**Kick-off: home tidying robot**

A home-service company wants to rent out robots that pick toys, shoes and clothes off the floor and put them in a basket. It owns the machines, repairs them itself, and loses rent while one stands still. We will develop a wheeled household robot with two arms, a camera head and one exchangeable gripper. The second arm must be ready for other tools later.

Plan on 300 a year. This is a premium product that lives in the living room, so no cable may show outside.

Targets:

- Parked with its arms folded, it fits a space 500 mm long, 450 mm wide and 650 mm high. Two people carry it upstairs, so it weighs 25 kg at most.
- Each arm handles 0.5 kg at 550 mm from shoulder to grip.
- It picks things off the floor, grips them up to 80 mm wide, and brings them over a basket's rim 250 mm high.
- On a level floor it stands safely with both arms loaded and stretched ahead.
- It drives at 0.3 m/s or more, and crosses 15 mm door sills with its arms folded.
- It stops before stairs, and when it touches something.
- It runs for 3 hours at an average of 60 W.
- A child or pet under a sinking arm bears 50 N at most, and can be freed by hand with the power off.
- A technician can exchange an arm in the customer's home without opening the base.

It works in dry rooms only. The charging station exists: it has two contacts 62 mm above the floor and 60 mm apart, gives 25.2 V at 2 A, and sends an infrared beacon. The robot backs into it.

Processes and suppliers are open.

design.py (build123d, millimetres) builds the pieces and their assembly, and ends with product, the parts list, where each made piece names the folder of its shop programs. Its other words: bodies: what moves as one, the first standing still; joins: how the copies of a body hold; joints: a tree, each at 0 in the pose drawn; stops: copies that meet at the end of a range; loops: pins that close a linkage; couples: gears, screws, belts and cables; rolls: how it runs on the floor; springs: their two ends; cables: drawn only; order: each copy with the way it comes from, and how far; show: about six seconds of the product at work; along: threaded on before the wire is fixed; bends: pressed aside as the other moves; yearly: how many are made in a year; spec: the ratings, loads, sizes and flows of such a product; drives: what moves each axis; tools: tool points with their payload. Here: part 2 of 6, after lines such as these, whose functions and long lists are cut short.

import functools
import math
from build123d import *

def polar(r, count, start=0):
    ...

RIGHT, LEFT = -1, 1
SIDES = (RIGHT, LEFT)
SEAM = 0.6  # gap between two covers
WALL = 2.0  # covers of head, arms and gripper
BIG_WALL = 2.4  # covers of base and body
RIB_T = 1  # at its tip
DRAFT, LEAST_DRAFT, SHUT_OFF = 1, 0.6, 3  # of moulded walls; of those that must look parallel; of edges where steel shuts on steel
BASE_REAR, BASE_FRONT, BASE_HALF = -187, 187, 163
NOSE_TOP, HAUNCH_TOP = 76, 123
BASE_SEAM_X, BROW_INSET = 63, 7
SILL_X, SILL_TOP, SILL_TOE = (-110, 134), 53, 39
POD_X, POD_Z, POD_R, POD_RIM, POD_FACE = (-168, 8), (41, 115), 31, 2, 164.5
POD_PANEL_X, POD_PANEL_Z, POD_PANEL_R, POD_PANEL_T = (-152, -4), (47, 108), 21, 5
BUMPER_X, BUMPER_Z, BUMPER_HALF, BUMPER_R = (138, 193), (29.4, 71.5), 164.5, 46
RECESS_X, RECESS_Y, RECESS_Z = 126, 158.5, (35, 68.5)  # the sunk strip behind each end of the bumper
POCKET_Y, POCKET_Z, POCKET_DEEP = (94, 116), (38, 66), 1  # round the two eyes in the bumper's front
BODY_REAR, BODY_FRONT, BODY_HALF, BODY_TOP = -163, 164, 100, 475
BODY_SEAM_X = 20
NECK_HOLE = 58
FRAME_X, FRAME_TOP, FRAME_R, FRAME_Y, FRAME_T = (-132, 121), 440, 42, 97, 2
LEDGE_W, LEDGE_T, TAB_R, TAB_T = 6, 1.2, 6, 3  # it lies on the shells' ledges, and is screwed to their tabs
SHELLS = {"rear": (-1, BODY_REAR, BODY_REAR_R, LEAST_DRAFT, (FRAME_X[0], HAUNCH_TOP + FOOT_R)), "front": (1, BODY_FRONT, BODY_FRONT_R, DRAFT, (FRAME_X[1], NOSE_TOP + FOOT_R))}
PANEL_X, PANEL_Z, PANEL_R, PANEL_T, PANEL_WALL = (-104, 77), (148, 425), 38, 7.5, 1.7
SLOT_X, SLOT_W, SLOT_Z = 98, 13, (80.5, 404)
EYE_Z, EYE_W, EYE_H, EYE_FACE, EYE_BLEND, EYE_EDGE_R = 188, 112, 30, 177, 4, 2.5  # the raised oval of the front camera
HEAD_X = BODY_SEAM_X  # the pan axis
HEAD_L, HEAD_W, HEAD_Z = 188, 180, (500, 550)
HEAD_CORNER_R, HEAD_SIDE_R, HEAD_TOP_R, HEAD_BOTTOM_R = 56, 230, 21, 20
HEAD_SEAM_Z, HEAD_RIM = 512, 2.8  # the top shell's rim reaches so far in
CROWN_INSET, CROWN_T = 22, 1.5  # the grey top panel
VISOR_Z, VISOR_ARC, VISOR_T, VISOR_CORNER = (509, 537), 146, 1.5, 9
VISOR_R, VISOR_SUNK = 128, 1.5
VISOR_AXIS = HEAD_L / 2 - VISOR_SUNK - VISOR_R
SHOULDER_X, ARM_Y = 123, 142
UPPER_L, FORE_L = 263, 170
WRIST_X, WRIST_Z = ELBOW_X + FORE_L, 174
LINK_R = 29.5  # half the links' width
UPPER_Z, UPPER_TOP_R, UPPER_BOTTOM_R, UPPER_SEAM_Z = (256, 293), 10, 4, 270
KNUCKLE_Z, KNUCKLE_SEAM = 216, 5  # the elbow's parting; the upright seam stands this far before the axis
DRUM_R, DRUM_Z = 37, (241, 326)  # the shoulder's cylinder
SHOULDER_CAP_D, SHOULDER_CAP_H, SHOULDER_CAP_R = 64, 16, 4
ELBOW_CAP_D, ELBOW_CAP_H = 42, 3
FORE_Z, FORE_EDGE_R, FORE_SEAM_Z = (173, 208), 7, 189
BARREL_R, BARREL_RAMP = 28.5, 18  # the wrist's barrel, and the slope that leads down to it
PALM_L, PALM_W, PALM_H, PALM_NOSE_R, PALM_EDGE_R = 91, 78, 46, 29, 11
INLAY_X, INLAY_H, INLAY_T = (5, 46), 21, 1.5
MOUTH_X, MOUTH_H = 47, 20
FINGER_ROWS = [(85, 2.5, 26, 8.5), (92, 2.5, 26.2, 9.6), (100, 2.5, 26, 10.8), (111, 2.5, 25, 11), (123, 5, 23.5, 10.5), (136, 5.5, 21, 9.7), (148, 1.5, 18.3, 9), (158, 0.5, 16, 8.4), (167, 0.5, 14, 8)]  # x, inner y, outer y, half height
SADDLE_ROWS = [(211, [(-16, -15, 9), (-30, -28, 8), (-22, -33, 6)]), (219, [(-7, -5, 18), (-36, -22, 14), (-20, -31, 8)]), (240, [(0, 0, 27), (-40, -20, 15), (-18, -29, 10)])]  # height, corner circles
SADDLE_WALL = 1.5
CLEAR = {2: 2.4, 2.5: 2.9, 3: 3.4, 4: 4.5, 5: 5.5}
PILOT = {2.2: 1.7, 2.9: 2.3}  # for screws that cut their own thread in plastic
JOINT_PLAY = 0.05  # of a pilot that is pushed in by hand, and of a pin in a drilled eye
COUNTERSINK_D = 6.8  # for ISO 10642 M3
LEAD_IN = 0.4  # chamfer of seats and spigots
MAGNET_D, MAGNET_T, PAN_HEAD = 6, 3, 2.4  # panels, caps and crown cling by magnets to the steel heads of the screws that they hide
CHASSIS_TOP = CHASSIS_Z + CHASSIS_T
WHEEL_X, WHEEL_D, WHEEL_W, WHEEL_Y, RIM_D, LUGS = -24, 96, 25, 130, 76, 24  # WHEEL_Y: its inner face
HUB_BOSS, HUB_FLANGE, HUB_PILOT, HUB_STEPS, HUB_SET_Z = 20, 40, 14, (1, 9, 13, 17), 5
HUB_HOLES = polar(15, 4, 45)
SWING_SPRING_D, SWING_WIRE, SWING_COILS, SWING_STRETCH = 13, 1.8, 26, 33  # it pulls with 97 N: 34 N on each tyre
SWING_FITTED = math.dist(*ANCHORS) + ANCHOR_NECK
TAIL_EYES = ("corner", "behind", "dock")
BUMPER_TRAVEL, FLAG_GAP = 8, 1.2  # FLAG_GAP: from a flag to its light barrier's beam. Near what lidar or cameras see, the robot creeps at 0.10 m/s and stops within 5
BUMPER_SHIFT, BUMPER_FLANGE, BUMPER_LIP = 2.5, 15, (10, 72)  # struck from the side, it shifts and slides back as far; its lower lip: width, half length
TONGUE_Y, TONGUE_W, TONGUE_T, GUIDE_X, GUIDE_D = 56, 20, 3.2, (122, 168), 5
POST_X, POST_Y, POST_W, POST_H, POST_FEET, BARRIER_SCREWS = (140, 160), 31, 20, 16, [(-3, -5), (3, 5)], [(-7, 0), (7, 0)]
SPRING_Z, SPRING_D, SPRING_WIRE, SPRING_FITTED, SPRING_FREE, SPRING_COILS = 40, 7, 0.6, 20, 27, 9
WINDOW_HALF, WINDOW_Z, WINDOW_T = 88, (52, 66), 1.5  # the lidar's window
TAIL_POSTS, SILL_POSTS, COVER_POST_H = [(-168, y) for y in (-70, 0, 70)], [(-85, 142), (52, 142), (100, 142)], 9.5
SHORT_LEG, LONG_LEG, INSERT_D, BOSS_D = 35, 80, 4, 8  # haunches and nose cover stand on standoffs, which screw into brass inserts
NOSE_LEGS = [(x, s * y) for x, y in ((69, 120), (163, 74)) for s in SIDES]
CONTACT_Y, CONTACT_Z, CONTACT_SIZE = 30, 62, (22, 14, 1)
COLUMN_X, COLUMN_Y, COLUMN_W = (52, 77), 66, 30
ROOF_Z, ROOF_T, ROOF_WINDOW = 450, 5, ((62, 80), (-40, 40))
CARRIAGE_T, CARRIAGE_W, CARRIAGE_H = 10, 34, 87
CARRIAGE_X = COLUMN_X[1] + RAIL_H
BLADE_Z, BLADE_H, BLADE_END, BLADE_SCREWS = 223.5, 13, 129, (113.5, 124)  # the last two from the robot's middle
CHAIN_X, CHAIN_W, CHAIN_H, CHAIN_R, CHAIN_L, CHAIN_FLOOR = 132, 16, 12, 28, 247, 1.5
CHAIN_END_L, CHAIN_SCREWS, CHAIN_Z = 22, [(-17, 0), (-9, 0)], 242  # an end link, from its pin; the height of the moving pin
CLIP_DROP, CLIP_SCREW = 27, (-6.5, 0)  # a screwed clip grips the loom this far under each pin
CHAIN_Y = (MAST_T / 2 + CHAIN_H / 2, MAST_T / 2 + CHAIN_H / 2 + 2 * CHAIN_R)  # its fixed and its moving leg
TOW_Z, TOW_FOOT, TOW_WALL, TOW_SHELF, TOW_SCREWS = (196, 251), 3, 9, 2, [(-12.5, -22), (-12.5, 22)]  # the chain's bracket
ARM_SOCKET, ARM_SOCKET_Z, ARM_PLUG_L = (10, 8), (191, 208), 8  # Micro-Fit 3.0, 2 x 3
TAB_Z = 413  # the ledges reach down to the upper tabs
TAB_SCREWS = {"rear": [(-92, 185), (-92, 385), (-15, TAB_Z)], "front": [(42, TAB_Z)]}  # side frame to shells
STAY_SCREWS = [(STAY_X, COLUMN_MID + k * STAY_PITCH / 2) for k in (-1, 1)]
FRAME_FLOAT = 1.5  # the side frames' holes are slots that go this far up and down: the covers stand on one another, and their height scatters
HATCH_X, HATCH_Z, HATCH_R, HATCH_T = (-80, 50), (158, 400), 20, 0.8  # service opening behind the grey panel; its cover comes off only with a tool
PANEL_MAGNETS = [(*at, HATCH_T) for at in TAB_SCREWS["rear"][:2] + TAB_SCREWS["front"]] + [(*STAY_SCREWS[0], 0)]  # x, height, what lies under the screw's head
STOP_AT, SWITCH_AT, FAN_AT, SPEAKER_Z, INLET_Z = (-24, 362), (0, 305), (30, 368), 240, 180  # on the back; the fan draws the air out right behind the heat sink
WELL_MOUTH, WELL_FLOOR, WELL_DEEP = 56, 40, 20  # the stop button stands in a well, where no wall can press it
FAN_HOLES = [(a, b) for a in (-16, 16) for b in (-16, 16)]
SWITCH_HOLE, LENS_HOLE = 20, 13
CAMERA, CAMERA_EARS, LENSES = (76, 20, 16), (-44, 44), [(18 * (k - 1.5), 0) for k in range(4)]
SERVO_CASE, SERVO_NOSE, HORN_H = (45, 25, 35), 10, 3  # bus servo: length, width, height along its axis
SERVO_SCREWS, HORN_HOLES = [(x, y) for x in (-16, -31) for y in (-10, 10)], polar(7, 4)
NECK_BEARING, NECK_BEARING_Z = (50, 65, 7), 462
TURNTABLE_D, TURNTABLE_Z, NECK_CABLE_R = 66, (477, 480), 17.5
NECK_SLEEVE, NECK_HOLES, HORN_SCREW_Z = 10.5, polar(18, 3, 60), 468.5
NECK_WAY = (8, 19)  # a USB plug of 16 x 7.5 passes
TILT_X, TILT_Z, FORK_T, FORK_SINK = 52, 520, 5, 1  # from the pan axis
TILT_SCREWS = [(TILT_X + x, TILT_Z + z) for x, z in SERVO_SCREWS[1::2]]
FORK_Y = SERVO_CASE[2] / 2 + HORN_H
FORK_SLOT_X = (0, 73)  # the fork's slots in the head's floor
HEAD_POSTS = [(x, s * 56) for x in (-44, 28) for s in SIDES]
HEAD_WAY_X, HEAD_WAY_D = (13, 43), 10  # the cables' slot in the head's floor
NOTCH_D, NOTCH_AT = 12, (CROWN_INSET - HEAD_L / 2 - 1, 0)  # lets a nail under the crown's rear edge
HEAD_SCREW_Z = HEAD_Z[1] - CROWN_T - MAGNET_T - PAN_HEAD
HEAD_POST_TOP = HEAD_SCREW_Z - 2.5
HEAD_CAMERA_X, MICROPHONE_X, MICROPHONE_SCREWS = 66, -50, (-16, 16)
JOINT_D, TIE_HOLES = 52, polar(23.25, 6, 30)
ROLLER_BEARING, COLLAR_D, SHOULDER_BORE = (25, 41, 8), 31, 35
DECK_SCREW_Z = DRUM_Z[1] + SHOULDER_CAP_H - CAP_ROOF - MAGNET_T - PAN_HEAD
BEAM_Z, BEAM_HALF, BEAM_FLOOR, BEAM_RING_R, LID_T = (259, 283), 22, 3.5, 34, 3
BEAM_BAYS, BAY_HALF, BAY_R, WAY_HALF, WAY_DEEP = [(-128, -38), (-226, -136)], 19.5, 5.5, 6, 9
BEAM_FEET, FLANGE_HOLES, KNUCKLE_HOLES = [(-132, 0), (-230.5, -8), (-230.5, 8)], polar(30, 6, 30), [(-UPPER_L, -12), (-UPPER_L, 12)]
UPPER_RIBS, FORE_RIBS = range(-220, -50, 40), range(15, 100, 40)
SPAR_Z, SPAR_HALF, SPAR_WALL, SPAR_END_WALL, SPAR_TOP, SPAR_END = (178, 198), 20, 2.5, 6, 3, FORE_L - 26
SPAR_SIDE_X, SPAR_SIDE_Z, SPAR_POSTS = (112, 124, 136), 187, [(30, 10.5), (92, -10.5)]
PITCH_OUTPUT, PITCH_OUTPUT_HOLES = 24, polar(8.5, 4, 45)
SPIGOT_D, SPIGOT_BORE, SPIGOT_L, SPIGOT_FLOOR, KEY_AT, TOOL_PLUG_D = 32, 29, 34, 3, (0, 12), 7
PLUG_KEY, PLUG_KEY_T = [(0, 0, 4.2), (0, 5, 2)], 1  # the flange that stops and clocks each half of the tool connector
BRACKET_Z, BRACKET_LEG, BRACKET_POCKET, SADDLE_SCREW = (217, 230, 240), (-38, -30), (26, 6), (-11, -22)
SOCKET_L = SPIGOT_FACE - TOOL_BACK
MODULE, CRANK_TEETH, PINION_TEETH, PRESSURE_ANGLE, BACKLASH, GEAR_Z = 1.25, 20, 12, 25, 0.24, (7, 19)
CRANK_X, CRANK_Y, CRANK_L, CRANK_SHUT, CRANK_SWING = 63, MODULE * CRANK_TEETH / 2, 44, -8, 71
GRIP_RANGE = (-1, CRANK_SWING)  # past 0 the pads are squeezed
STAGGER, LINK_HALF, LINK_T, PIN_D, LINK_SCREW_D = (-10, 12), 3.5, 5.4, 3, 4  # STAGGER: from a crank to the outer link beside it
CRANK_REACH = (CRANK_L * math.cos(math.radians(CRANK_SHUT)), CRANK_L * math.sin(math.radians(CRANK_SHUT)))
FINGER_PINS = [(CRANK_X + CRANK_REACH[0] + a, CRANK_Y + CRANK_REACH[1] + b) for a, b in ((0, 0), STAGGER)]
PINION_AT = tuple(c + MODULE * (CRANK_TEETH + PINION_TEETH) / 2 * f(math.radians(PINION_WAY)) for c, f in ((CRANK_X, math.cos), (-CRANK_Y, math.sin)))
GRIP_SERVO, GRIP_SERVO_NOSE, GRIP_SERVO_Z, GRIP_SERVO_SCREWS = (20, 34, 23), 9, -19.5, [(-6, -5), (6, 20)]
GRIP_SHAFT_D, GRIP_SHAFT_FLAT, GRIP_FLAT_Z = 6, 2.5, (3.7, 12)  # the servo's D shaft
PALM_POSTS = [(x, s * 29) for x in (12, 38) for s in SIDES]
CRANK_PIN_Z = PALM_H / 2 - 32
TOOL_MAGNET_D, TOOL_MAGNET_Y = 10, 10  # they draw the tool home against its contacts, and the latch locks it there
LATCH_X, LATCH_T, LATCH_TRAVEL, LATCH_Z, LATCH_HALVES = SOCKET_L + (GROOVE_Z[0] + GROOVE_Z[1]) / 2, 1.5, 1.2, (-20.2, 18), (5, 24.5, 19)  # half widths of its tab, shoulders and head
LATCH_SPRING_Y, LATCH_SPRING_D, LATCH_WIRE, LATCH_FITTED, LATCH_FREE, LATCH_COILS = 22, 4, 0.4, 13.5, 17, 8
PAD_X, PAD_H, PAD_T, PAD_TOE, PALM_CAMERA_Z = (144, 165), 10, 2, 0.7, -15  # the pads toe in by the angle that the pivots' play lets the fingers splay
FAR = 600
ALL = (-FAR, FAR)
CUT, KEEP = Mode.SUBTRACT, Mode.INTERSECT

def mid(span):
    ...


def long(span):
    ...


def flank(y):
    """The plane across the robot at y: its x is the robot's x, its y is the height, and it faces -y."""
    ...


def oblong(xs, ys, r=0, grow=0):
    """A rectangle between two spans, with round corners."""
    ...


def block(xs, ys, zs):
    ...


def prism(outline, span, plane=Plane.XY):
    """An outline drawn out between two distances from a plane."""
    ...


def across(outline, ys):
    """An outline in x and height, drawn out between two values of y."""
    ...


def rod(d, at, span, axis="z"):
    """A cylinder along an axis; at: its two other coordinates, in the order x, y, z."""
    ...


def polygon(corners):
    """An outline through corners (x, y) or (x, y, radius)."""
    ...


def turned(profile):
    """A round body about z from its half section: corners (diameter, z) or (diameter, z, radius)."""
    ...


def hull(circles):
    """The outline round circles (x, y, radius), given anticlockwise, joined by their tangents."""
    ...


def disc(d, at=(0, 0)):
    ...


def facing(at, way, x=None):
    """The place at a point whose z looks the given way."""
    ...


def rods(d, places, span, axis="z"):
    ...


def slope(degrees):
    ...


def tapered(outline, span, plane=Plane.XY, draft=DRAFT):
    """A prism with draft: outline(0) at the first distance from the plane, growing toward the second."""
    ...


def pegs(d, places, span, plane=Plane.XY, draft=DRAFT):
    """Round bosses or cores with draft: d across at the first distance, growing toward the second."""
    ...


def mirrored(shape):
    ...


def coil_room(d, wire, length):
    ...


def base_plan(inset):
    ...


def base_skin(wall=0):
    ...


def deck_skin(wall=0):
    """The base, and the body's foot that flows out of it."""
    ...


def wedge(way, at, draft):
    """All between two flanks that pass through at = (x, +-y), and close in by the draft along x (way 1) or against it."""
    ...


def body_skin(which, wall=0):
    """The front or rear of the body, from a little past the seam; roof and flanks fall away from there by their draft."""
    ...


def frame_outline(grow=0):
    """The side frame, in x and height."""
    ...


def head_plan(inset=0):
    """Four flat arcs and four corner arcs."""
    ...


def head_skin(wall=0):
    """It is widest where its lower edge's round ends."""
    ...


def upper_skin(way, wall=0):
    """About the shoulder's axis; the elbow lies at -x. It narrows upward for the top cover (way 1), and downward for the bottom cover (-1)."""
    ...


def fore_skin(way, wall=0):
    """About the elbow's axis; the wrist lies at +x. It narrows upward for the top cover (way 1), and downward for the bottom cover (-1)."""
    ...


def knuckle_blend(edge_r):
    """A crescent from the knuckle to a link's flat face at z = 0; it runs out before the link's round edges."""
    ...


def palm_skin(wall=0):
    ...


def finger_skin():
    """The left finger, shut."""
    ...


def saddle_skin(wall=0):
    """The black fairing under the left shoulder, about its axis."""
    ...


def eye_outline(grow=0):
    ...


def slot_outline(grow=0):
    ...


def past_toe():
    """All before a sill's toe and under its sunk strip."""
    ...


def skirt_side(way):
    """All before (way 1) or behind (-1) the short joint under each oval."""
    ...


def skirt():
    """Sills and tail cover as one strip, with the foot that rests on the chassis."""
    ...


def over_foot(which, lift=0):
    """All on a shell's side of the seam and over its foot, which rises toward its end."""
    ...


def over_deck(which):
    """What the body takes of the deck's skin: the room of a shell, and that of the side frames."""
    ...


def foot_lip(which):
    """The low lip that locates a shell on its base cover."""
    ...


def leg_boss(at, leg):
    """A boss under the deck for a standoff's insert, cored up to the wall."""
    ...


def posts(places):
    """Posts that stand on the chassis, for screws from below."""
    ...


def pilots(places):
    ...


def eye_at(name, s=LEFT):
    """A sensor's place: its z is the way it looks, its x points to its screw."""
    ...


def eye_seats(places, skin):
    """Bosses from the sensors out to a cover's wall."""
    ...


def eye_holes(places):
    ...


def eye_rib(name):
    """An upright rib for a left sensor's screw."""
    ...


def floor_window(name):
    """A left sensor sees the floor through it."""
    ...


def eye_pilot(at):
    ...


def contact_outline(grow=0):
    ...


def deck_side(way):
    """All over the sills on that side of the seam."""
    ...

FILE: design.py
def make_nose_cover():
    stop = BUMPER_X[1] - BUMPER_FLANGE - BUMPER_TRAVEL - SEAM / 2
    with BuildPart() as rib:  # backs the bumper's upper edge in a knock
        add(tapered(lambda grow: oblong((stop - 1.4, stop), (-BODY_HALF, BODY_HALF), 0.6, grow), (BUMPER_Z[1] - BIG_WALL, NOSE_TOP - BIG_WALL / 2)))
    with BuildSketch() as brow:  # blunts its edge over the bumper
        add(oblong((RECESS_X, FAR), ALL))
        add(base_plan(BROW_INSET), mode=CUT)
    with BuildPart() as cover:
        add(deck_skin())
        add(deck_side(1), mode=KEEP)
        add(deck_skin(BIG_WALL), mode=CUT)
        add(over_deck("front"), mode=CUT)
        add(prism(brow.sketch, ALL), mode=CUT)
        add([foot_lip("front"), rib.part])
        add([leg_boss(at, SHORT_LEG) for at in NOSE_LEGS])
    return cover.part


def make_tail_cover(drilled=True):
    """It carries the rear sensors and the charging contacts."""
    ribs, window = [eye_rib(name) for name in TAIL_EYES], floor_window("corner")
    with BuildPart() as cover:
        add(skirt())
        add(across(skirt_side(-1), ALL), mode=KEEP)
        add(posts(TAIL_POSTS) + ribs + [mirrored(rib) for rib in ribs])
        add([window, mirrored(window), *pilots(TAIL_POSTS), *eye_holes([eye_at(name, s) for name in TAIL_EYES[1:] for s in SIDES])], mode=CUT)
        with Locations(*CONTACTS):
            add(prism(contact_outline(0.2), (0, 2)), mode=CUT)
            add(rod(4, (0, 0), (-5, 0)), mode=CUT)
        if drilled:
            add([eye_pilot(eye_at(name, s)) for name in TAIL_EYES for s in SIDES], mode=CUT)
    return cover.part


@functools.cache
def make_left_sill(drilled=True):
    back, start = RECESS_Y - WALL, RECESS_X - 3
    with BuildPart() as recess:  # the bumper's end slides over it
        for xs, ys, top in (((RECESS_X + SEAM / 2, BUMPER_X[0] - 1), (back, RECESS_Y - 0.3), RECESS_Z[1]), ((start, RECESS_X + 1), (back + 0.2, RECESS_Y - 0.5), SILL_TOP - 1),
                            ((start - 0.2, RECESS_X - 1), (back, BASE_HALF), SILL_TOP - 0.8)):
            add(tapered(lambda grow: oblong(xs, ys, 0, grow), (top, CHASSIS_TOP), draft=LEAST_DRAFT))
        add(base_skin(1), mode=KEEP)
        add(past_toe(), mode=CUT)
    with BuildPart() as sill:
        add(skirt())
        add(across(skirt_side(1), (0, FAR)), mode=KEEP)
        add([recess.part, eye_rib("side"), *posts(SILL_POSTS)])
        add([floor_window("side"), *pilots(SILL_POSTS)], mode=CUT)
        if drilled:
            add(eye_pilot(eye_at("side")), mode=CUT)
    return sill.part


def make_right_sill():
    return mirrored(make_left_sill())


def pod_outline(xs, zs, r, grow=0):
    """An oval of the haunch, about the middle of its panel."""
    x, z = mid(POD_PANEL_X), mid(POD_Z)
    return oblong((xs[0] - x, xs[1] - x), (-long(zs) / 2, long(zs) / 2), r, grow)


def make_haunch_trim():
    with BuildPart() as trim:
        add(prism(pod_outline(POD_X, POD_Z, POD_R), (0, FRAME_T)))
        add(prism(pod_outline(POD_PANEL_X, POD_PANEL_Z, POD_PANEL_R, SEAM), ALL), mode=CUT)
    return trim.part


def make_haunch_panel():
    """The trim's opening locates it."""
    with BuildPart() as panel:
        add(prism(pod_outline(POD_PANEL_X, POD_PANEL_Z, POD_PANEL_R), (0, POD_PANEL_T)))
        fillet(panel.edges().group_by(Axis.Z)[-1], 3)
        add(prism(pod_outline(POD_PANEL_X, POD_PANEL_Z, POD_PANEL_R, -3), (0, POD_PANEL_T - BIG_WALL)), mode=CUT)
    return panel.part


def window_outline(grow=0):
    return oblong((-WINDOW_HALF, WINDOW_HALF), (-long(WINDOW_Z) / 2, long(WINDOW_Z) / 2), 5, grow)


def guide_slot(x, y):
    """Its point holds the bumper in the middle; its flanks, at 45 degrees, turn a push from the side into a stroke."""
    play = 0.2
    start, end, r = x + play, x + BUMPER_TRAVEL - play, GUIDE_D / 2 + play
    return hull([(start, y, r), (start + BUMPER_SHIFT, y - BUMPER_SHIFT, r), (end, y - BUMPER_SHIFT, r), (end, y + BUMPER_SHIFT, r), (start + BUMPER_SHIFT, y + BUMPER_SHIFT, r)])


def make_bumper():
    plan = lambda inset: oblong((0, BUMPER_X[1]), (-BUMPER_HALF, BUMPER_HALF), BUMPER_R, -inset)
    (low, high), (lip, lip_half), wall = BUMPER_Z, BUMPER_LIP, BIG_WALL + 0.6
    inside, eyes = BUMPER_X[1] - BIG_WALL, [eye_at("front", s) for s in SIDES]
    with BuildSketch() as underside:  # open where the castors swivel
        add(plan(wall + 1.2))
        add(oblong((BUMPER_X[1] - lip, FAR), (-lip_half, lip_half), 3), mode=CUT)
    with BuildPart() as bumper:
        add(prism(plan(0), BUMPER_Z))
        fillet(bumper.edges().filter_by(Plane.XY), 4)
        add(prism(plan(wall), (low + BIG_WALL, high - BIG_WALL)), mode=CUT)
        add([prism(plan(BUMPER_FLANGE), ALL), prism(underside.sketch, (0, mid(BUMPER_Z)))], mode=CUT)
        split(bisect_by=Plane.YZ.offset(BUMPER_X[0]))
        add(across(oblong((0, SILL_X[1] + BUMPER_TRAVEL + SEAM), (0, SILL_TOE + SEAM), 1), ALL), mode=CUT)  # clears the sills' toes
        with Locations(facing((BUMPER_X[1], 0, mid(WINDOW_Z)), (1, 0, 0))):
            add(prism(window_outline(0.2), (-WINDOW_T, 1)), mode=CUT)
            add(prism(window_outline(-2.5), (-5, 0)), mode=CUT)
        add(eye_seats(eyes, prism(plan(BIG_WALL), BUMPER_Z)))
        add(eye_holes(eyes) + [eye_pilot(at) for at in eyes], mode=CUT)
        add([prism(oblong([s * y for y in POCKET_Y], POCKET_Z, 3), (BUMPER_X[1] - POCKET_DEEP, FAR), Plane.YZ) for s in SIDES], mode=CUT)
        for s in SIDES:  # guide tongues, spring seats and the flags of the light barriers
            add(block((GUIDE_X[0] - 8, inside - 2), (s * TONGUE_Y - TONGUE_W / 2, s * TONGUE_Y + TONGUE_W / 2), (low, low + TONGUE_T)))
            add([prism(guide_slot(x, s * TONGUE_Y), (0, low + TONGUE_T)) for x in GUIDE_X], mode=CUT)
            seat = POST_X[1] + SPRING_FITTED
            add(rod(SPRING_D + 2, (s * POST_Y, SPRING_Z), (seat, inside), "x"))
            add(rod(SPRING_D - 1.8, (s * POST_Y, SPRING_Z), (seat - 5, seat), "x"))
            add(block((mid(POST_X) + FLAG_GAP, inside), (s * POST_Y - 0.75, s * POST_Y + 0.75), (CHASSIS_TOP + POST_H + 5, CHASSIS_TOP + POST_H + 9)))
    return bumper.part


def make_lidar_window():
    return prism(window_outline(), (0, WINDOW_T))


def make_bumper_post():
    half = long(POST_X) / 2
    with BuildPart() as post:
        add(prism(oblong((-half, half), (-POST_W / 2, POST_W / 2), 2), (0, POST_H)))
        add(rod(SPRING_D - 1.8, (0, SPRING_Z - CHASSIS_TOP), (half, half + 5), "x"))
        add(rods(PILOT[2.9], POST_FEET, (0, 11)), mode=CUT)
        add(rods(PILOT[2.2], BARRIER_SCREWS, (POST_H - 6, POST_H)), mode=CUT)
    return post.part


def make_bumper_spring():
    return coil_room(SPRING_D, SPRING_WIRE, SPRING_FITTED)


def make_wheel_spring():
    return coil_room(SWING_SPRING_D, SWING_WIRE, SWING_FITTED)


def arm_socket_outline(grow=0):
    return oblong(*[(-size / 2, size / 2) for size in ARM_SOCKET], grow=grow)


def make_left_chain_bracket():
    face, wall, end = CARRIAGE_X + CARRIAGE_T, CHAIN_Y[1] + CHAIN_H / 2, CHAIN_X + CHAIN_W / 2 + 1
    inner, low = COLUMN_Y - CARRIAGE_W / 2, TOW_Z[0]
    screws = [(CHAIN_X, CHAIN_Z + z) for z, _ in CHAIN_SCREWS] + [(CHAIN_X + CLIP_SCREW[0], CHAIN_Z - CLIP_DROP)]
    with BuildPart() as bracket:
        add(prism(polygon([(face, inner), (face + TOW_FOOT, inner), (face + TOW_FOOT, wall, 6), (end, wall), (end, wall + TOW_WALL, 2), (face, wall + TOW_WALL)]), TOW_Z))
        add(prism(oblong((face, end), (CHAIN_Y[1] - ARM_SOCKET[1], wall + 3), 2), (low, low + TOW_SHELF)))
        with Locations((CHAIN_X, CHAIN_Y[1])):
            add(prism(arm_socket_outline(0.2), (low, low + TOW_SHELF)), mode=CUT)
        add(rods(CLEAR[3], [(COLUMN_Y + y, BLADE_Z + z) for y, z in TOW_SCREWS], ALL, "x") + rods(PILOT[2.9], screws, (wall, FAR), "y"), mode=CUT)
    return bracket.part


def make_right_chain_bracket():
    return mirrored(make_left_chain_bracket())


def make_charging_contact():
    return prism(contact_outline(), (0, CONTACT_SIZE[2]))


def shell_room(which, wall):
    """The room in a shell; its flanks are the backs of the ledges."""
    with BuildPart() as room:
        add(body_skin(which, wall))
        add(wedge(SHELLS[which][0], (BODY_SEAM_X, FRAME_Y - LEDGE_T), LEAST_DRAFT), mode=KEEP)
    return room.part


def frame_tabs(which, x, z):
    """Two tabs, one on each side, that run along the draw from the shell's end to a screw of the side frames."""
    way, end, *_ = SHELLS[which]
    root = TAB_R + abs(end - x) * slope(LEAST_DRAFT)
    with BuildPart() as tabs:
        add([tapered(lambda grow: hull([(x, z, TAB_R + grow), (end, z, root + grow)]), (s * FRAME_Y, s * (FRAME_Y - 2 * TAB_T)), Plane.XZ, SHUT_OFF) for s in SIDES])
        add(wedge(way, (x, FRAME_Y - TAB_T), LEAST_DRAFT), mode=CUT)
        add(body_skin(which, BIG_WALL - 0.6), mode=KEEP)
    return tabs.part


def frame_seat(grow=0):
    return oblong(FRAME_X, (0, FRAME_TOP), FRAME_R, grow)


def shell_half(which):
    """The front or rear of the body, with the ledges that the side frames lie on."""
    with BuildSketch() as window:
        add(frame_seat(-LEDGE_W))
        add(oblong(ALL, (0, TAB_Z)), mode=KEEP)
    with BuildPart() as shell:
        add(body_skin(which))
        add(shell_room(which, BIG_WALL), mode=CUT)
        add(over_foot(which), mode=KEEP)
        add(across(window.sketch, ALL), mode=CUT)
        add([across(frame_seat(), (s * FRAME_Y, s * FAR)) for s in SIDES], mode=CUT)
        add(rod(NECK_HOLE, (HEAD_X, 0), (ROOF_Z, FAR)), mode=CUT)
        add([frame_tabs(which, *at) for at in TAB_SCREWS[which]])
        add(rods(INSERT_D, TAB_SCREWS[which], ALL, "y"), mode=CUT)
    return shell.part


EYE_FLOOR = EYE_FACE - WINDOW_T - WALL


def eye_skin(wall, top):
    """The raised oval, or the room in it, up to x = top."""
    with BuildPart() as skin:
        add(tapered(lambda grow: eye_outline(grow - wall + (EYE_FACE - top) * slope(DRAFT)), (top, BODY_FRONT - 1 - 2 * wall), Plane.YZ))
        fillet(skin.edges().group_by(Axis.X)[-1], wall / 2 if wall else EYE_EDGE_R)
    return skin.part


def make_front_shell():
    back, ears = EYE_FLOOR - CAMERA[2] + 1.5, [(y, EYE_Z) for y in CAMERA_EARS]
    with BuildPart() as shell:
        add(shell_half("front"))
        add(eye_skin(0, EYE_FACE))
        fillet([e for e in shell.edges(Select.NEW) if abs(e.center().X - BODY_FRONT) < 0.5], EYE_BLEND)
        add(eye_skin(BIG_WALL, EYE_FLOOR), mode=CUT)
        fillet([e for e in shell.edges(Select.NEW) if e.center().X < BODY_FRONT], EYE_BLEND + BIG_WALL)
        add(prism(eye_outline(-3.8), (EYE_FACE - WINDOW_T, FAR), Plane.YZ), mode=CUT)
        add(rods(LENS_HOLE, around([(0, EYE_Z)], LENSES), (EYE_FLOOR, FAR), "x"), mode=CUT)
        add(pegs(4.5, ears, (back, EYE_FLOOR + 0.5), Plane.YZ, LEAST_DRAFT))
        add(pegs(PILOT[2.2] - 0.1, ears, (back + 9, back), Plane.YZ, LEAST_DRAFT), mode=CUT)
    return shell.part


def make_eye_window():
    with BuildPart() as window:
        with Locations((0, -EYE_Z)):
            add(prism(eye_outline(-4), (0, WINDOW_T)))
        add(rods(11, LENSES, ALL), mode=CUT)
    return window.part


def stop_well(wall):
    """The stop button's well, grown by a wall."""
    flare = (WELL_MOUTH - WELL_FLOOR) / WELL_DEEP
    return STOP * turned([(0, -wall), *[(WELL_FLOOR + 2.15 * wall + flare * z, z, r) for z, r in ((-wall, 2 + wall), (WELL_DEEP - wall / 3, 0))], (0, WELL_DEEP - wall / 3)])


def make_rear_shell():
    inside, through = BODY_REAR + BIG_WALL, (BODY_REAR - 1, BODY_REAR + BIG_WALL)
    with BuildPart() as shell:
        add(shell_half("rear"))
        add(stop_well(BIG_WALL))
        fillet(shell.edges(Select.NEW), BIG_WALL / 2)
        add([stop_well(0), STOP * rod(16.2, (0, 0), (-5, 0))], mode=CUT)
        add(rod(SWITCH_HOLE, SWITCH_AT, through, "x"), mode=CUT)
        fan = around([FAN_AT], FAN_HOLES)
        add(pegs(6, fan, (inside + 7, inside - 0.5), Plane.YZ))
        add(rods(PILOT[2.9], fan, (inside, inside + 7), "x"), mode=CUT)
        add(pegs(43.2, [(0, SPEAKER_Z)], (inside + 3, inside - 0.5), Plane.YZ))
        add(pegs(40.4, [(0, SPEAKER_Z)], (inside, inside + 3), Plane.YZ), mode=CUT)
        slots = [(FAN_AT[0], half, FAN_AT[1] + 5 * k) for k, half in zip(range(-3, 4), (9, 10, 17, 18, 17, 10, 9))] + [(0, 38, INLET_Z + 6 * k) for k in range(-2, 3)]
        add([prism(hull([(y - half, z, 1.4), (y + half, z, 1.4)]), through, Plane.YZ) for y, half, z in slots], mode=CUT)
        add(rods(2.5, [(y, SPEAKER_Z + z) for y, z in [(0, 0), *polar(6, 6), *polar(12, 12)]], through, "x"), mode=CUT)
    return shell.part


def screw_slots(places):
    return [hull([(x, z + s * FRAME_FLOAT, CLEAR[3] / 2) for s in SIDES]) for x, z in places]


def side_frame_outline():
    with BuildSketch() as outline:
        add(frame_outline(-SEAM))
        add(slot_outline(), mode=CUT)
        add(oblong(HATCH_X, HATCH_Z, HATCH_R), mode=CUT)
        add(screw_slots(TAB_SCREWS["rear"] + TAB_SCREWS["front"] + STAY_SCREWS), mode=CUT)
    return outline.sketch


def make_side_frame():
    return prism(side_frame_outline(), (0, FRAME_T))


def make_hatch_cover():
    with BuildSketch() as outline:  # its edge locates the grey panel
        add(oblong(PANEL_X, PANEL_Z, PANEL_R, -WALL - SEAM))
        add(screw_slots(TAB_SCREWS["rear"] + TAB_SCREWS["front"]) + [disc(10, at) for at in STAY_SCREWS], mode=CUT)
    return prism(outline.sketch, (0, HATCH_T))


def panel_skin(wall=0):
    face = FRAME_Y + FRAME_T
    with BuildPart() as skin:
        add(tapered(lambda grow: oblong(PANEL_X, PANEL_Z, PANEL_R, grow - wall), (-face, wall - face - PANEL_T), Plane.XZ, -DRAFT))
        fillet(skin.edges().group_by(Axis.Y)[-1], 5 - wall)
    return skin.part


def make_left_panel():
    face = FRAME_Y + FRAME_T
    back = face + PANEL_T - PANEL_WALL / 2
    with BuildPart() as panel:
        add(panel_skin())
        add(panel_skin(PANEL_WALL), mode=CUT)
        for k in (1, 2, 3):  # ribs
            x, z = (span[0] + k * long(span) / 4 for span in (HATCH_X, HATCH_Z))
            for xs, zs in (((x - RIB_T / 2, x + RIB_T / 2), HATCH_Z), (HATCH_X, (z - RIB_T / 2, z + RIB_T / 2))):
                add(tapered(lambda grow: oblong(xs, zs, 0, grow), (-face - HATCH_T - 0.3, -back), Plane.XZ))
        for x, z, under in PANEL_MAGNETS:
            add(rod(9, (x, z), (face + under + PAN_HEAD + 0.5, back), "y"))
            add(rod(MAGNET_D + 0.3, (x, z), (face, face + under + PAN_HEAD + MAGNET_T), "y"), mode=CUT)
    return panel.part


def make_right_panel():
    return mirrored(make_left_panel())


# ---------------------------------------------------------------- head and neck, about the pan axis
def visor_band(radii, grow=0):
    """A band round the head's face, between two radii, with round corners."""
    half = math.degrees((VISOR_ARC / 2 + grow) / VISOR_R)
    with BuildPart() as band:
        with BuildSketch(Plane.XZ.rotated((0, 0, -half))):
            add(oblong(radii, (VISOR_Z[0] - grow, VISOR_Z[1] + grow)))
        revolve(axis=Axis.Z, revolution_arc=2 * half)
        fillet([e for e in band.edges().filter_by(GeomType.LINE) if abs(e.tangent_at().Z) < 0.1], VISOR_CORNER + grow)
    with BuildPart() as placed:
        with Locations((VISOR_AXIS, 0)):
            add(band.part)
    return placed.part


def make_visor():
    return visor_band((VISOR_R - VISOR_T, VISOR_R))


def visor_recess():
    return visor_band((VISOR_R - VISOR_T, VISOR_R + 12), 0.3)


def head_window():
    """The camera looks through it."""
    half = VISOR_R * math.sin(VISOR_ARC / 2 / VISOR_R) - 8
    return tapered(lambda grow: oblong((-half, half), (HEAD_Z[0], VISOR_Z[1] - 5), 5, grow), (HEAD_CAMERA_X, HEAD_L), Plane.YZ, SHUT_OFF)


def head_room():
    """The room in the head's top shell: it opens downward, behind the visor's seat and under the crown's."""
    low, roof, behind = HEAD_SEAM_Z, HEAD_Z[1] - CROWN_T - WALL, 2 * (VISOR_R - VISOR_T - 1.4)
    with BuildPart() as room:
        add(tapered(lambda grow: head_plan(HEAD_RIM - grow), (low, roof), draft=-LEAST_DRAFT))
        fillet(room.faces().sort_by(Axis.Z)[-1].edges(), HEAD_TOP_R - 6)
        add(pegs(behind, [(VISOR_AXIS, 0)], (low, HEAD_Z[1]), draft=-LEAST_DRAFT), mode=KEEP)
    return room.part


def head_wells(wall):
    """The wells of the head's screws and the crown's magnets, grown by a wall."""
    return pegs(MAGNET_D + 0.6 + 1.6 * wall, HEAD_POSTS, (HEAD_POST_TOP if wall else HEAD_SCREW_Z, HEAD_Z[1] - CROWN_T - wall / 2))


def make_head_top():
    floor = HEAD_Z[1] - CROWN_T
    with BuildPart() as top:
        add(head_skin())
        split(bisect_by=Plane.XY.offset(HEAD_SEAM_Z + SEAM / 2))
        add(head_room(), mode=CUT)
        add(visor_recess(), mode=CUT)
        add(head_window(), mode=CUT)
        add(head_wells(WALL))
        add([rod(NOTCH_D, NOTCH_AT, (floor - 0.8, FAR)), prism(head_plan(CROWN_INSET - 0.3), (floor, FAR))], mode=CUT)
        add(head_wells(0) + rods(CLEAR[3], HEAD_POSTS, ALL), mode=CUT)
    return top.part


def make_head_crown():
    return prism(head_plan(CROWN_INSET), (0, CROWN_T))


def post_cores():
    """The head's posts are hollow from below."""
    return pegs(3.4, HEAD_POSTS, (HEAD_POST_TOP - 11, HEAD_Z[0]))


def head_rib(xs, ys, top, draft=DRAFT):
    return tapered(lambda grow: oblong(xs, ys, 0, grow), (top, HEAD_Z[0] + WALL - 0.5), draft=draft)

def fork_slots():
    """The neck's fork and the cables swing in them."""
    outlines = [oblong(FORK_SLOT_X, (s * (FORK_Y - 0.2), s * (FORK_Y + FORK_T + 0.6)), 2) for s in SIDES] + [hull([(x, 0, HEAD_WAY_D / 2) for x in HEAD_WAY_X])]
    return [prism(outline, (0, HEAD_Z[0] + WALL + 1)) for outline in outlines]


def make_head_bottom(drilled=True):
    floor, seam = HEAD_Z[0] + WALL, HEAD_SEAM_Z - SEAM / 2
    length, width, height = SERVO_CASE
    (near, rib_z), (far, _) = TILT_SCREWS
    with BuildPart() as lip:
        add(tapered(lambda grow: head_plan(HEAD_RIM + 0.5 - grow), (seam + 3, seam - 4), draft=SHUT_OFF))
        add(tapered(lambda grow: head_plan(HEAD_RIM + 1.7 + grow), (seam + 3, seam - 4), draft=SHUT_OFF), mode=CUT)
        add(block((60, FAR), ALL, ALL), mode=CUT)
        add(head_skin(0.6), mode=KEEP)
    with BuildPart() as bottom:
        add(head_skin())
        add(head_skin(WALL), mode=CUT)
        split(bisect_by=Plane.XY.offset(seam), keep=Keep.BOTTOM)
        add(visor_recess(), mode=CUT)
        add(fork_slots(), mode=CUT)
        add(lip.part)
        add(pegs(6, HEAD_POSTS, (HEAD_POST_TOP, floor - 1)))
        add(post_cores() + pegs(PILOT[2.9] - 0.1, HEAD_POSTS, (HEAD_POST_TOP - 9, HEAD_POST_TOP), draft=LEAST_DRAFT), mode=CUT)
        for s in SIDES:
            add([head_rib((x - 0.7, x + 0.7), (s * 5.5, s * (height / 2 + 1)), TILT_Z - width / 2) for x in (far, TILT_X)])  # the tilt servo's cradle
            add(head_rib((far - 6, near + 3), (s * (height / 2 + 0.3), s * (FORK_Y - 0.6)), rib_z + 4, LEAST_DRAFT))
            add(head_rib((HEAD_CAMERA_X + 2.2, HEAD_CAMERA_X + 9), (s * (CAMERA_EARS[1] - 2.2), s * (CAMERA_EARS[1] + 2.2)), mid(VISOR_Z) + 4, LEAST_DRAFT))
        if drilled:
            add(rods(CLEAR[2], TILT_SCREWS, (-FORK_Y, FORK_Y), "y"), mode=CUT)
            add(rods(PILOT[2.2], [(y, mid(VISOR_Z)) for y in CAMERA_EARS], (HEAD_CAMERA_X, HEAD_CAMERA_X + 11), "x"), mode=CUT)
        screws = [(MICROPHONE_X, y) for y in MICROPHONE_SCREWS]
        add(pegs(4.6, screws, (floor + 6, floor - 1)))
        add(rods(PILOT[2.2], screws, (floor, floor + 6)), mode=CUT)
        add([prism(hull([(MICROPHONE_X - 9, y, 1.5), (MICROPHONE_X + 9, y, 1.5)]), (0, floor)) for y in (-31, -26, -21.5, -9, -4.5, 0, 4.5, 9, 21.5, 26, 31)], mode=CUT)
    return bottom.part


def neck_way(width):
    return hull([(NECK_CABLE_R, s * long(NECK_WAY) / 2, width / 2) for s in SIDES])


def make_neck():
    low, high = TURNTABLE_Z
    screws = [(TILT_X + x, TILT_Z) for x, _ in HORN_HOLES[::2]]
    with BuildPart() as neck:
        add(turned([(0, low), (TURNTABLE_D, low), (TURNTABLE_D, high, 1.5), (0, high)]))
        add(prism(neck_way(NECK_SLEEVE), (NECK_BEARING_Z - 1, low)))  # lines the hub's slot for the cables
        for s in SIDES:
            with BuildSketch(flank(s * (FORK_Y + FORK_T / 2))) as cheek:
                add(hull([(TILT_X, TILT_Z, 10), (4, high - 8, 12)]))
                add(oblong(ALL, (high - 1, FAR)), mode=KEEP)
            extrude(amount=FORK_T / 2, both=True)
            add(rods(6.2, screws, (s * (FORK_Y + FORK_T - FORK_SINK), s * FAR), "y"), mode=CUT)
        add(rods(CLEAR[3], screws, ALL, "y") + countersunk(NECK_HOLES, high, 1), mode=CUT)
        add(prism(neck_way(NECK_WAY[0]), (0, high)), mode=CUT)
    return neck.part


# ---------------------------------------------------------------- covers of the arms
def upper_side(gap):
    """What belongs to the upper link's top cover."""
    x = lambda z: -UPPER_L + KNUCKLE_SEAM - gap + (z - mid((KNUCKLE_Z, UPPER_SEAM_Z))) * slope(SHUT_OFF)
    return across(polygon([(-FAR, 0), (x(0), 0), (x(UPPER_SEAM_Z), UPPER_SEAM_Z + gap, 3 + gap), (FAR, UPPER_SEAM_Z + gap), (FAR, FAR), (-FAR, FAR)]), ALL)


def elbow_well(wall):
    """The well under the elbow's cap, grown by a wall."""
    return pegs(35 + 2 * wall, [(-UPPER_L, 0)], (LID_TOP + WALL - wall, UPPER_Z[1] - wall / 3))


def elbow_way():
    """The cables' way out of that well."""
    return tapered(lambda grow: oblong((-UPPER_L - 7, -UPPER_L + 22), (-WAY_HALF, WAY_HALF), 1, grow), (UPPER_Z[1] - WALL, LID_TOP - 1), draft=SHUT_OFF)


def knuckle_relief():
    """Carries the link's inner flanks down the knuckle's seam."""
    half = LINK_R - WALL
    return tapered(lambda grow: oblong((-UPPER_L, 2 * KNUCKLE_SEAM - UPPER_L), (-half - grow, half + grow)), (UPPER_SEAM_Z, KNUCKLE_Z))


def make_upper_top():
    deck = DRUM_Z[1]
    with BuildPart() as cover:
        add(upper_skin(1))
        add(upper_skin(1, WALL), mode=CUT)
        add(knuckle_relief(), mode=CUT)
        add(upper_side(SEAM / 2), mode=KEEP)
        add(turned([(SHOULDER_CAP_D - less, deck + z) for less, z in ((6.4, -1), (2.6, -1), (2.9, 4), (6.1, 4))]))  # carries the cap
        add(rod(36, (0, 0), (deck - 5, FAR)), mode=CUT)
        add(tapered(lambda grow: oblong((1 - SHOULDER_CAP_D / 2, 0), (-WAY_HALF, WAY_HALF), 0, grow), (deck - 3, deck + 5)), mode=CUT)
        add(pegs(6.6, TIE_HOLES[::2], (DECK_SCREW_Z, deck - 1)))
        add(rods(CLEAR[3], TIE_HOLES[::2], (deck - 5, FAR)), mode=CUT)
        add(elbow_well(WALL))
        add([*elbow_well(0), elbow_way()], mode=CUT)
        add(rods(CLEAR[3], KNUCKLE_HOLES, (LID_TOP, FAR)), mode=CUT)
    return cover.part


def countersunk(places, z, way):
    """Seats of M3 countersunk screws (ISO 10642) in a face at z that looks up (1) or down (-1)."""
    seat = turned([(0, 1), (COUNTERSINK_D, 1), (COUNTERSINK_D, 0), (CLEAR[3], -1.7), (CLEAR[3], -4), (0, -4)])
    return [facing((*at, z), (0, 0, way)) * seat for at in places]


def seam_ribs(places, underside, seam, skin):
    """Ribs in a link's bottom cover; their horns locate the top cover."""
    inside = LINK_R - WALL
    profile = [(inside - 4.5, underside), (LINK_R, underside), (LINK_R, seam - 1), (inside - 0.2, seam - 1), (inside - 0.3, seam + 1.5), (inside - 1, seam + 3), (inside - 3, seam + 3)]
    with BuildPart() as ribs:
        add([tapered(lambda grow: oblong((x - RIB_T / 2, x + RIB_T / 2), (0, FAR), 0, grow), (seam + 3, underside), draft=LEAST_DRAFT) for x in places])
        add(prism(polygon(profile), ALL, Plane.YZ), mode=KEEP)
        add(skin, mode=KEEP)
        mirror(about=Plane.XZ)
    return ribs.part


def make_upper_bottom():
    with BuildPart() as cover:
        add(upper_skin(-1))
        with Locations(facing((-UPPER_L, 0, UPPER_Z[0]), (0, 0, -1))):
            add(knuckle_blend(UPPER_BOTTOM_R + 0.5))
        add(upper_skin(-1, WALL), mode=CUT)
        add(upper_side(-SEAM / 2), mode=CUT)
        add(seam_ribs(UPPER_RIBS, UPPER_Z[0], UPPER_SEAM_Z, upper_skin(-1, WALL / 2)))
        add(rod(COLLAR_D + 2, (0, 0), (0, DRUM_Z[0] + 5)), mode=CUT)
        add(rods(7.6, BEAM_FEET, (UPPER_Z[0] + 1, BEAM_Z[0])))
        add(countersunk(BEAM_FEET, UPPER_Z[0], -1), mode=CUT)
        add(pegs(COUNTERSINK_D, BEAM_FEET, (UPPER_Z[0], UPPER_Z[0] - 10)), mode=CUT)
    return cover.part


def make_elbow_cap():
    holes, magnet_top = [(0, y) for _, y in KNUCKLE_HOLES], BEAM_Z[1] + LID_T + WALL + PAN_HEAD + MAGNET_T - UPPER_Z[1]
    with BuildPart() as cap:
        add(turned([(0, ELBOW_CAP_H), (ELBOW_CAP_D, ELBOW_CAP_H, 1.5), (ELBOW_CAP_D, 0), (34.5, 0), (34.5, -1.8), (32, -1.8), (31.8, ELBOW_CAP_H - 1.4), (0, ELBOW_CAP_H - 1.4)]))
        add(pegs(8.2, holes, (-1.8, ELBOW_CAP_H - 1)))  # seats of the magnets
        add(rods(MAGNET_D + 0.3, holes, (-FAR, magnet_top)), mode=CUT)
    return cap.part


def fore_side(gap):
    """In x and height: what belongs to the forearm's top cover."""
    knee = FORE_L - BARREL_R - 14
    return across(polygon([(-FAR, FORE_SEAM_Z + gap), (knee, FORE_SEAM_Z + gap), (FORE_L - 18, WRIST_Z + gap), (FAR, WRIST_Z + gap), (FAR, FAR), (-FAR, FAR)]), ALL)


def pitch_hole():
    return rod(PITCH_OUTPUT + 1.4, (FORE_L, WRIST_Z), (0, FAR), "y")


def make_left_fore_top():
    with BuildPart() as cover:
        add(fore_skin(1))
        with Locations((0, 0, FORE_Z[1])):
            add(knuckle_blend(FORE_EDGE_R + 0.5))
        add([fore_skin(1, WALL), pitch_hole()], mode=CUT)
        add(fore_side(SEAM / 2), mode=KEEP)
        add(pegs(6, SPAR_POSTS, (SPAR_Z[1], FORE_Z[1] - 1)))
        add(pegs(PILOT[2.9] - 0.1, SPAR_POSTS, (FORE_Z[1] - 1.4, SPAR_Z[1]), draft=LEAST_DRAFT), mode=CUT)
    return cover.part


def screw_wells(wall):
    """The wells of the forearm's two screws, grown by a wall."""
    under = SPAR_Z[1] - SPAR_TOP
    return pegs(6.2 + 1.4 * wall, SPAR_POSTS, (under - 3 + 1.5 * wall, FORE_Z[0] + wall / 2))


def make_left_fore_bottom():
    with BuildPart() as cover:
        add(fore_skin(-1))
        add([fore_skin(-1, WALL), pitch_hole(), fore_side(-SEAM / 2)], mode=CUT)
        add(seam_ribs(FORE_RIBS, FORE_Z[0], FORE_SEAM_Z, fore_skin(-1, WALL / 2)))
        add(screw_wells(WALL))
        add(screw_wells(0) + rods(CLEAR[3], SPAR_POSTS, ALL), mode=CUT)
    return cover.part


def make_right_fore_top():
    return mirrored(make_left_fore_top())


def make_right_fore_bottom():
    return mirrored(make_left_fore_bottom())


def make_left_saddle():
    x = SLOT_X - SHOULDER_X
    with BuildPart() as saddle:
        add(saddle_skin())
        add(block((x - CARRIAGE_T / 2 - 2, x + CARRIAGE_T / 2 + 2), (FRAME_Y + FRAME_T + SEAM - ARM_Y, -34), (SADDLE_ROWS[0][0], BLADE_Z - BLADE_H / 2)))  # a tongue that hides the loom up to the slot
        add(saddle_skin(SADDLE_WALL), mode=CUT)
        add(block((x - CARRIAGE_T / 2 - 0.5, x + CARRIAGE_T / 2 + 0.5), (-FAR, -30), (SADDLE_ROWS[0][0] + SADDLE_WALL + 0.2, FAR)), mode=CUT)
        with BuildPart(mode=Mode.PRIVATE) as boss:
            add(rod(9, SADDLE_SCREW, (0, BRACKET_Z[1])))
            add(saddle_skin(0.5), mode=KEEP)
        add(boss.part)
        add(rod(6.2, SADDLE_SCREW, (0, BRACKET_Z[1] - 3)), mode=CUT)
        add(rod(CLEAR[3], SADDLE_SCREW, ALL), mode=CUT)
    return saddle.part


def make_right_saddle():
    return mirrored(make_left_saddle())


# ---------------------------------------------------------------- gripper
def inlay_outline(grow=0):
    x0, x1 = INLAY_X
    h = INLAY_H / 2 + grow
    return polygon([(x0 - grow, -h, 8), (x1 + grow, -h, 1), (x1 + grow, h, 1), (x0 - grow, h, 8)])


def make_palm_inlay():
    return prism(inlay_outline(), (0, INLAY_T))


def pivots(stagger=(0, 0)):
    return [(CRANK_X + stagger[0], s * (CRANK_Y + stagger[1])) for s in SIDES]


def plug_key(grow=0):
    return hull([(x, y, r + grow) for x, y, r in PLUG_KEY])


@functools.cache
def palm_shell():
    half, inside, play = PALM_W / 2, PALM_H / 2 - 1, 0.25
    (tab, shoulders, head), slot = (y + play for y in LATCH_HALVES), (LATCH_X - LATCH_T / 2 - play, LATCH_X + LATCH_T / 2 + play)
    with BuildPart() as shell:
        add(palm_skin())
        add(palm_skin(WALL), mode=CUT)
        add(rod(SPIGOT_D + 4.3, (0, 0), (1, SOCKET_L + 5), "x"))  # the socket of the tool spigot
        add(block((LATCH_X - 4, LATCH_X + 4), (-shoulders - WALL, shoulders + WALL), (-inside, inside)))  # the latch's guide
        add(rod(17, (LATCH_X, 0), (-inside, GRIP_SERVO_Z)))
        add(rods(8, PALM_POSTS, (0.7 - inside, inside - 0.7)))
        for s in SIDES:
            add(across(inlay_outline(1.5), (s * (half - INLAY_T - 1.5), s * (half - 1))))
            add(across(inlay_outline(0.2), (s * (half - INLAY_T), s * FAR)), mode=CUT)
            add(rod(TOOL_MAGNET_D + 0.2, (s * TOOL_MAGNET_Y, 0), (SOCKET_L, SOCKET_L + MAGNET_T), "x"), mode=CUT)
            add(rod(LATCH_SPRING_D + 2 * play, (LATCH_X, s * LATCH_SPRING_Y), (-1, LATCH_FITTED)), mode=CUT)
        with Locations(facing((0, 0, 0), (1, 0, 0))):
            add(turned([(0, -1), (SPIGOT_D + 2.3, -1), (SPIGOT_D + 2.3, 0), (SPIGOT_D + 0.3, 1), (SPIGOT_D + 0.3, SOCKET_L), (TOOL_PLUG_D + 0.1, SOCKET_L), (TOOL_PLUG_D + 0.1, SOCKET_L + 4), (0, SOCKET_L + 4)]), mode=CUT)
            add(prism(plug_key(0.1), (SOCKET_L, SOCKET_L + PLUG_KEY_T)), mode=CUT)
        add(block((SOCKET_L + 3, SOCKET_L + 6), (-4, 4), (-4.5, 9)), mode=CUT)  # room for the connector's tails
        add(rod(PIN_D + 0.2, KEY_AT, (SOCKET_L, SOCKET_L + 3.6), "x"), mode=CUT)
        add([block(slot, (-y, y), zs) for y, zs in ((tab, (-FAR, 0)), (shoulders, (LATCH_Z[0], LATCH_TRAVEL + play)), (LATCH_SPRING_Y, (0, LATCH_FITTED)), (head, (0, LATCH_Z[1] + LATCH_TRAVEL)))], mode=CUT)
        add(rod(14, (LATCH_X, 0), (-FAR, LATCH_TRAVEL + play - PALM_H / 2)), mode=CUT)  # a fingertip presses the latch's tab in this hollow
        add(across(oblong((MOUTH_X + 1.5, FAR), (-MOUTH_H / 2, MOUTH_H / 2), 4), ALL), mode=CUT)
    return shell.part


def make_tool_latch():
    """The spigot's chamfer lifts it, and its springs drop it into the groove."""
    (tab, shoulders, head), (low, high) = LATCH_HALVES, LATCH_Z
    half = [(tab, -PALM_H / 2, 1), (tab, low), (shoulders, low, 3), (shoulders, 0), (head, 0), (head, high, 3)]
    with BuildSketch() as outline:
        add(polygon(half + [(-c[0], *c[1:]) for c in half[::-1]]))
        add([oblong((s * LATCH_SPRING_Y - 1.2, s * LATCH_SPRING_Y + 1.2), (-2, 4), 0.8) for s in SIDES])  # the springs stand on these
        add(disc(SPIGOT_D + 1, (0, -LATCH_TRAVEL)), mode=CUT)
    return prism(outline.sketch, (0, LATCH_T))


def make_latch_spring():
    return coil_room(LATCH_SPRING_D, LATCH_WIRE, LATCH_FITTED)


def make_palm_top():
    roof = PALM_H / 2 - 1
    with BuildPart() as top:
        add(palm_shell())
        split(bisect_by=Plane.XY)
        add(rods(8, pivots(), (GEAR_Z[1] + 0.3, roof)))
        add(rods(PIN_D + 0.1, pivots(), (0, roof - 0.5)), mode=CUT)
        add(rods(PILOT[2.9], PALM_POSTS, (0, 11)), mode=CUT)
    return top.part


def grip_servo_screws():
    return [(PINION_AT[0] + x, PINION_AT[1] + y) for x, y in GRIP_SERVO_SCREWS]


def make_palm_bottom():
    floor, under = 1 - PALM_H / 2, -LINK_T / 2 - 0.3
    with BuildPart() as bottom:
        add(palm_shell())
        split(bisect_by=Plane.XY, keep=Keep.BOTTOM)
        add(rods(8, pivots(), (floor, under)))
        add(rods(PIN_D + JOINT_PLAY, pivots(), (CRANK_PIN_Z, 0)), mode=CUT)  # the cranks' pins are shut in between the two shells
        add([prism(hull([(x, y, 4), (x + 14, y, 2)]), (floor, under)) for x, y in pivots(STAGGER)])
        add(rods(4, pivots(STAGGER), (under - 8, 0)), mode=CUT)
        add(rods(8, grip_servo_screws(), (floor, GRIP_SERVO_Z)))
        for end, way in ((-GRIP_SERVO_NOSE, -1), (GRIP_SERVO[1] - GRIP_SERVO_NOSE, 1)):  # walls that take the teeth's thrust off the servo's screws
            y = PINION_AT[1] + end + way * 0.25
            add(block((SOCKET_L + 4, PINION_AT[0] + 6), (y, y + way * 3), (floor, under - 0.5)))
        add(rods(4.4, grip_servo_screws(), (-FAR, GRIP_SERVO_Z - 1.5)), mode=CUT)
        add(rods(CLEAR[2], grip_servo_screws(), (-FAR, GRIP_SERVO_Z)), mode=CUT)
        add(rods(6.2, PALM_POSTS, (-FAR, -3)), mode=CUT)
        add(rods(CLEAR[3], PALM_POSTS, ALL), mode=CUT)
        add(block((PALM_L - 15, PALM_L - 8), (-4, 4), (floor, PALM_CAMERA_Z - 4)))
        add(rod(6, (0, PALM_CAMERA_Z), (PALM_L - 8, FAR), "x"), mode=CUT)
    return bottom.part


def gear_outline(teeth, phase):
    """Involute teeth; one points along phase."""
    r = MODULE * teeth / 2
    base, root, tip = r * math.cos(math.radians(PRESSURE_ANGLE)), r - 1.25 * MODULE, r + 0.9 * MODULE
    involute = lambda radius: math.tan(a := math.acos(min(base / radius, 1))) - a
    half = lambda radius: (math.pi * MODULE - BACKLASH) / (4 * r) + involute(r) - involute(radius)
    radii = [root, max(base, root + 0.3), r, tip]
    at = lambda radius, angle: (radius * math.cos(angle), radius * math.sin(angle))
    with BuildSketch() as outline:
        with BuildLine():
            for k in range(teeth):
                here, there = (math.radians(phase) + math.tau * n / teeth for n in (k, k + 1))
                rising, falling = ([at(radius, here + way * half(radius)) for radius in radii] for way in (-1, 1))
                Line(*rising[:2])
                ThreePointArc(*rising[1:])
                Line(rising[-1], falling[-1])
                ThreePointArc(*falling[:0:-1])
                Polyline(falling[1], falling[0], at(root, there - half(root)))
        make_face()
    return outline.sketch


def crank(s):
    tip = (CRANK_REACH[0], s * CRANK_REACH[1])
    with BuildPart() as part:
        add(prism(hull([(0, 0, 4.5), (*tip, LINK_HALF)]), (-LINK_T / 2, LINK_T / 2)))
        add(rod(9, (0, 0), (0, GEAR_Z[0])))
        add(prism(gear_outline(CRANK_TEETH, 90 if s == RIGHT else 90 + 180 / CRANK_TEETH), GEAR_Z))
        add(rods(PIN_D + JOINT_PLAY, [(0, 0), tip], ALL), mode=CUT)
    return part.part


def make_right_crank():
    return crank(RIGHT)


def make_left_crank():
    return crank(LEFT)


PINION_D = MODULE * (PINION_TEETH + 1.8)
PINION_BLANK = ([(10, GRIP_FLAT_Z[0]), (10, GEAR_Z[0]), (PINION_D, GEAR_Z[0]), (PINION_D, GEAR_Z[1] - LEAD_IN), (PINION_D - 2 * LEAD_IN, GEAR_Z[1])],
                [(2 * GRIP_SHAFT_FLAT, GRIP_FLAT_Z[0]), (2 * GRIP_SHAFT_FLAT, GRIP_FLAT_Z[1]), (7.5, GRIP_FLAT_Z[1]), (7.5, GEAR_Z[1])])


def pinion_bore():
    with BuildSketch() as outline:
        Circle((GRIP_SHAFT_D + JOINT_PLAY) / 2)
        add(oblong((GRIP_SHAFT_FLAT + JOINT_PLAY / 2, FAR), ALL), mode=CUT)
    return outline.sketch


def make_grip_pinion():
    (hub, foot), (recess, floor) = PINION_BLANK[0][0], PINION_BLANK[1][2]
    with BuildPart() as pinion:  # of brass, to bear the servo's stall
        add(prism(gear_outline(PINION_TEETH, 0), GEAR_Z))
        add(Pos(0, 0, GEAR_Z[1]) * Cone(PINION_D / 2 + long(GEAR_Z) - LEAD_IN, PINION_D / 2 - LEAD_IN, long(GEAR_Z), align=(Align.CENTER, Align.CENTER, Align.MAX), mode=Mode.PRIVATE), mode=Mode.INTERSECT)
        add(rod(hub, (0, 0), (foot, GEAR_Z[0])))
        add([prism(pinion_bore(), ALL), rod(recess, (0, 0), (floor, FAR))], mode=CUT)
    return pinion.part


def make_outer_link():
    with BuildPart() as link:
        add(prism(hull([(0, 0, 3.9), (CRANK_L, 0, LINK_HALF)]), (-LINK_T / 2, LINK_T / 2)))
        add([rod(LINK_SCREW_D + JOINT_PLAY, (0, 0), ALL), rod(PIN_D + JOINT_PLAY, (CRANK_L, 0), ALL)], mode=CUT)
    return link.part


PAD_AT = Pos(PAD_X[1], JOINT_PLAY) * Rot(0, 0, -PAD_TOE) * Pos(-PAD_X[1], 0) * flank(PAD_T).location  # its back on the left finger


def pad_outline():
    return oblong(PAD_X, (-PAD_H / 2, PAD_H / 2), 2)


def make_finger():
    slot, (x, y) = (-LINK_T / 2 - 0.3, LINK_T / 2 + 0.3), FINGER_PINS[1]
    heel, end, side = FINGER_ROWS[0][0] - 1, FINGER_PINS[0][0] + LINK_HALF + 1, y + LINK_HALF + 0.6
    with BuildPart() as finger:
        add(finger_skin())
        add(prism(polygon([(heel, -5), (end, -5), (end, side), (x, side), (heel, side - (x - heel) * slope(CRANK_SHUT + GRIP_RANGE[0]))]), slot), mode=CUT)  # its outer wall hides crank and link
        add(PAD_AT * prism(pad_outline(), (-3, 1)))
        add(PAD_AT * block((PAD_X[0] - 10, FAR), ALL, (0, 5)), mode=CUT)
        add(rods(PIN_D - 0.1, FINGER_PINS, ALL), mode=CUT)  # for the pins of crank and link
    return finger.part


def make_finger_pad():
    return prism(pad_outline(), (0, PAD_T))


RIM_WEB = (HUB_STEPS[2] - 1, HUB_STEPS[3] - 1)


def make_wheel_rim():
    (low, high), crown = RIM_WEB, mid(RIM_WEB)
    outside, inside = (lambda z: (RIM_D - 2 * abs(z - crown) * slope(LEAST_DRAFT), z)), (lambda z: (RIM_D - 6 + 2 * abs(z - crown) * slope(DRAFT), z))
    with BuildPart() as rim:
        add(turned([(HUB_PILOT + 0.2, low), (*inside(low), 1), inside(0), outside(0), outside(crown), outside(WHEEL_W), inside(WHEEL_W), (*inside(high), 1), (HUB_PILOT + 0.2, high)]))
        add(rods(CLEAR[3], HUB_HOLES, ALL), mode=CUT)
        add(rods(10, polar(26.5, 8, 22.5), ALL), mode=CUT)
    return rim.part


# ---------------------------------------------------------------- sheet and plate
# For each plate: the holes that are tapped or reamed after cutting, by size.
def both(places):
    return [(x, s * y) for x, y in places for s in SIDES]


def around(centres, offsets):
    return [(x + a, y + b) for x, y in centres for a, b in offsets]


def column_holes(offsets):
    return around(both([(mid(COLUMN_X), COLUMN_Y)]), offsets)
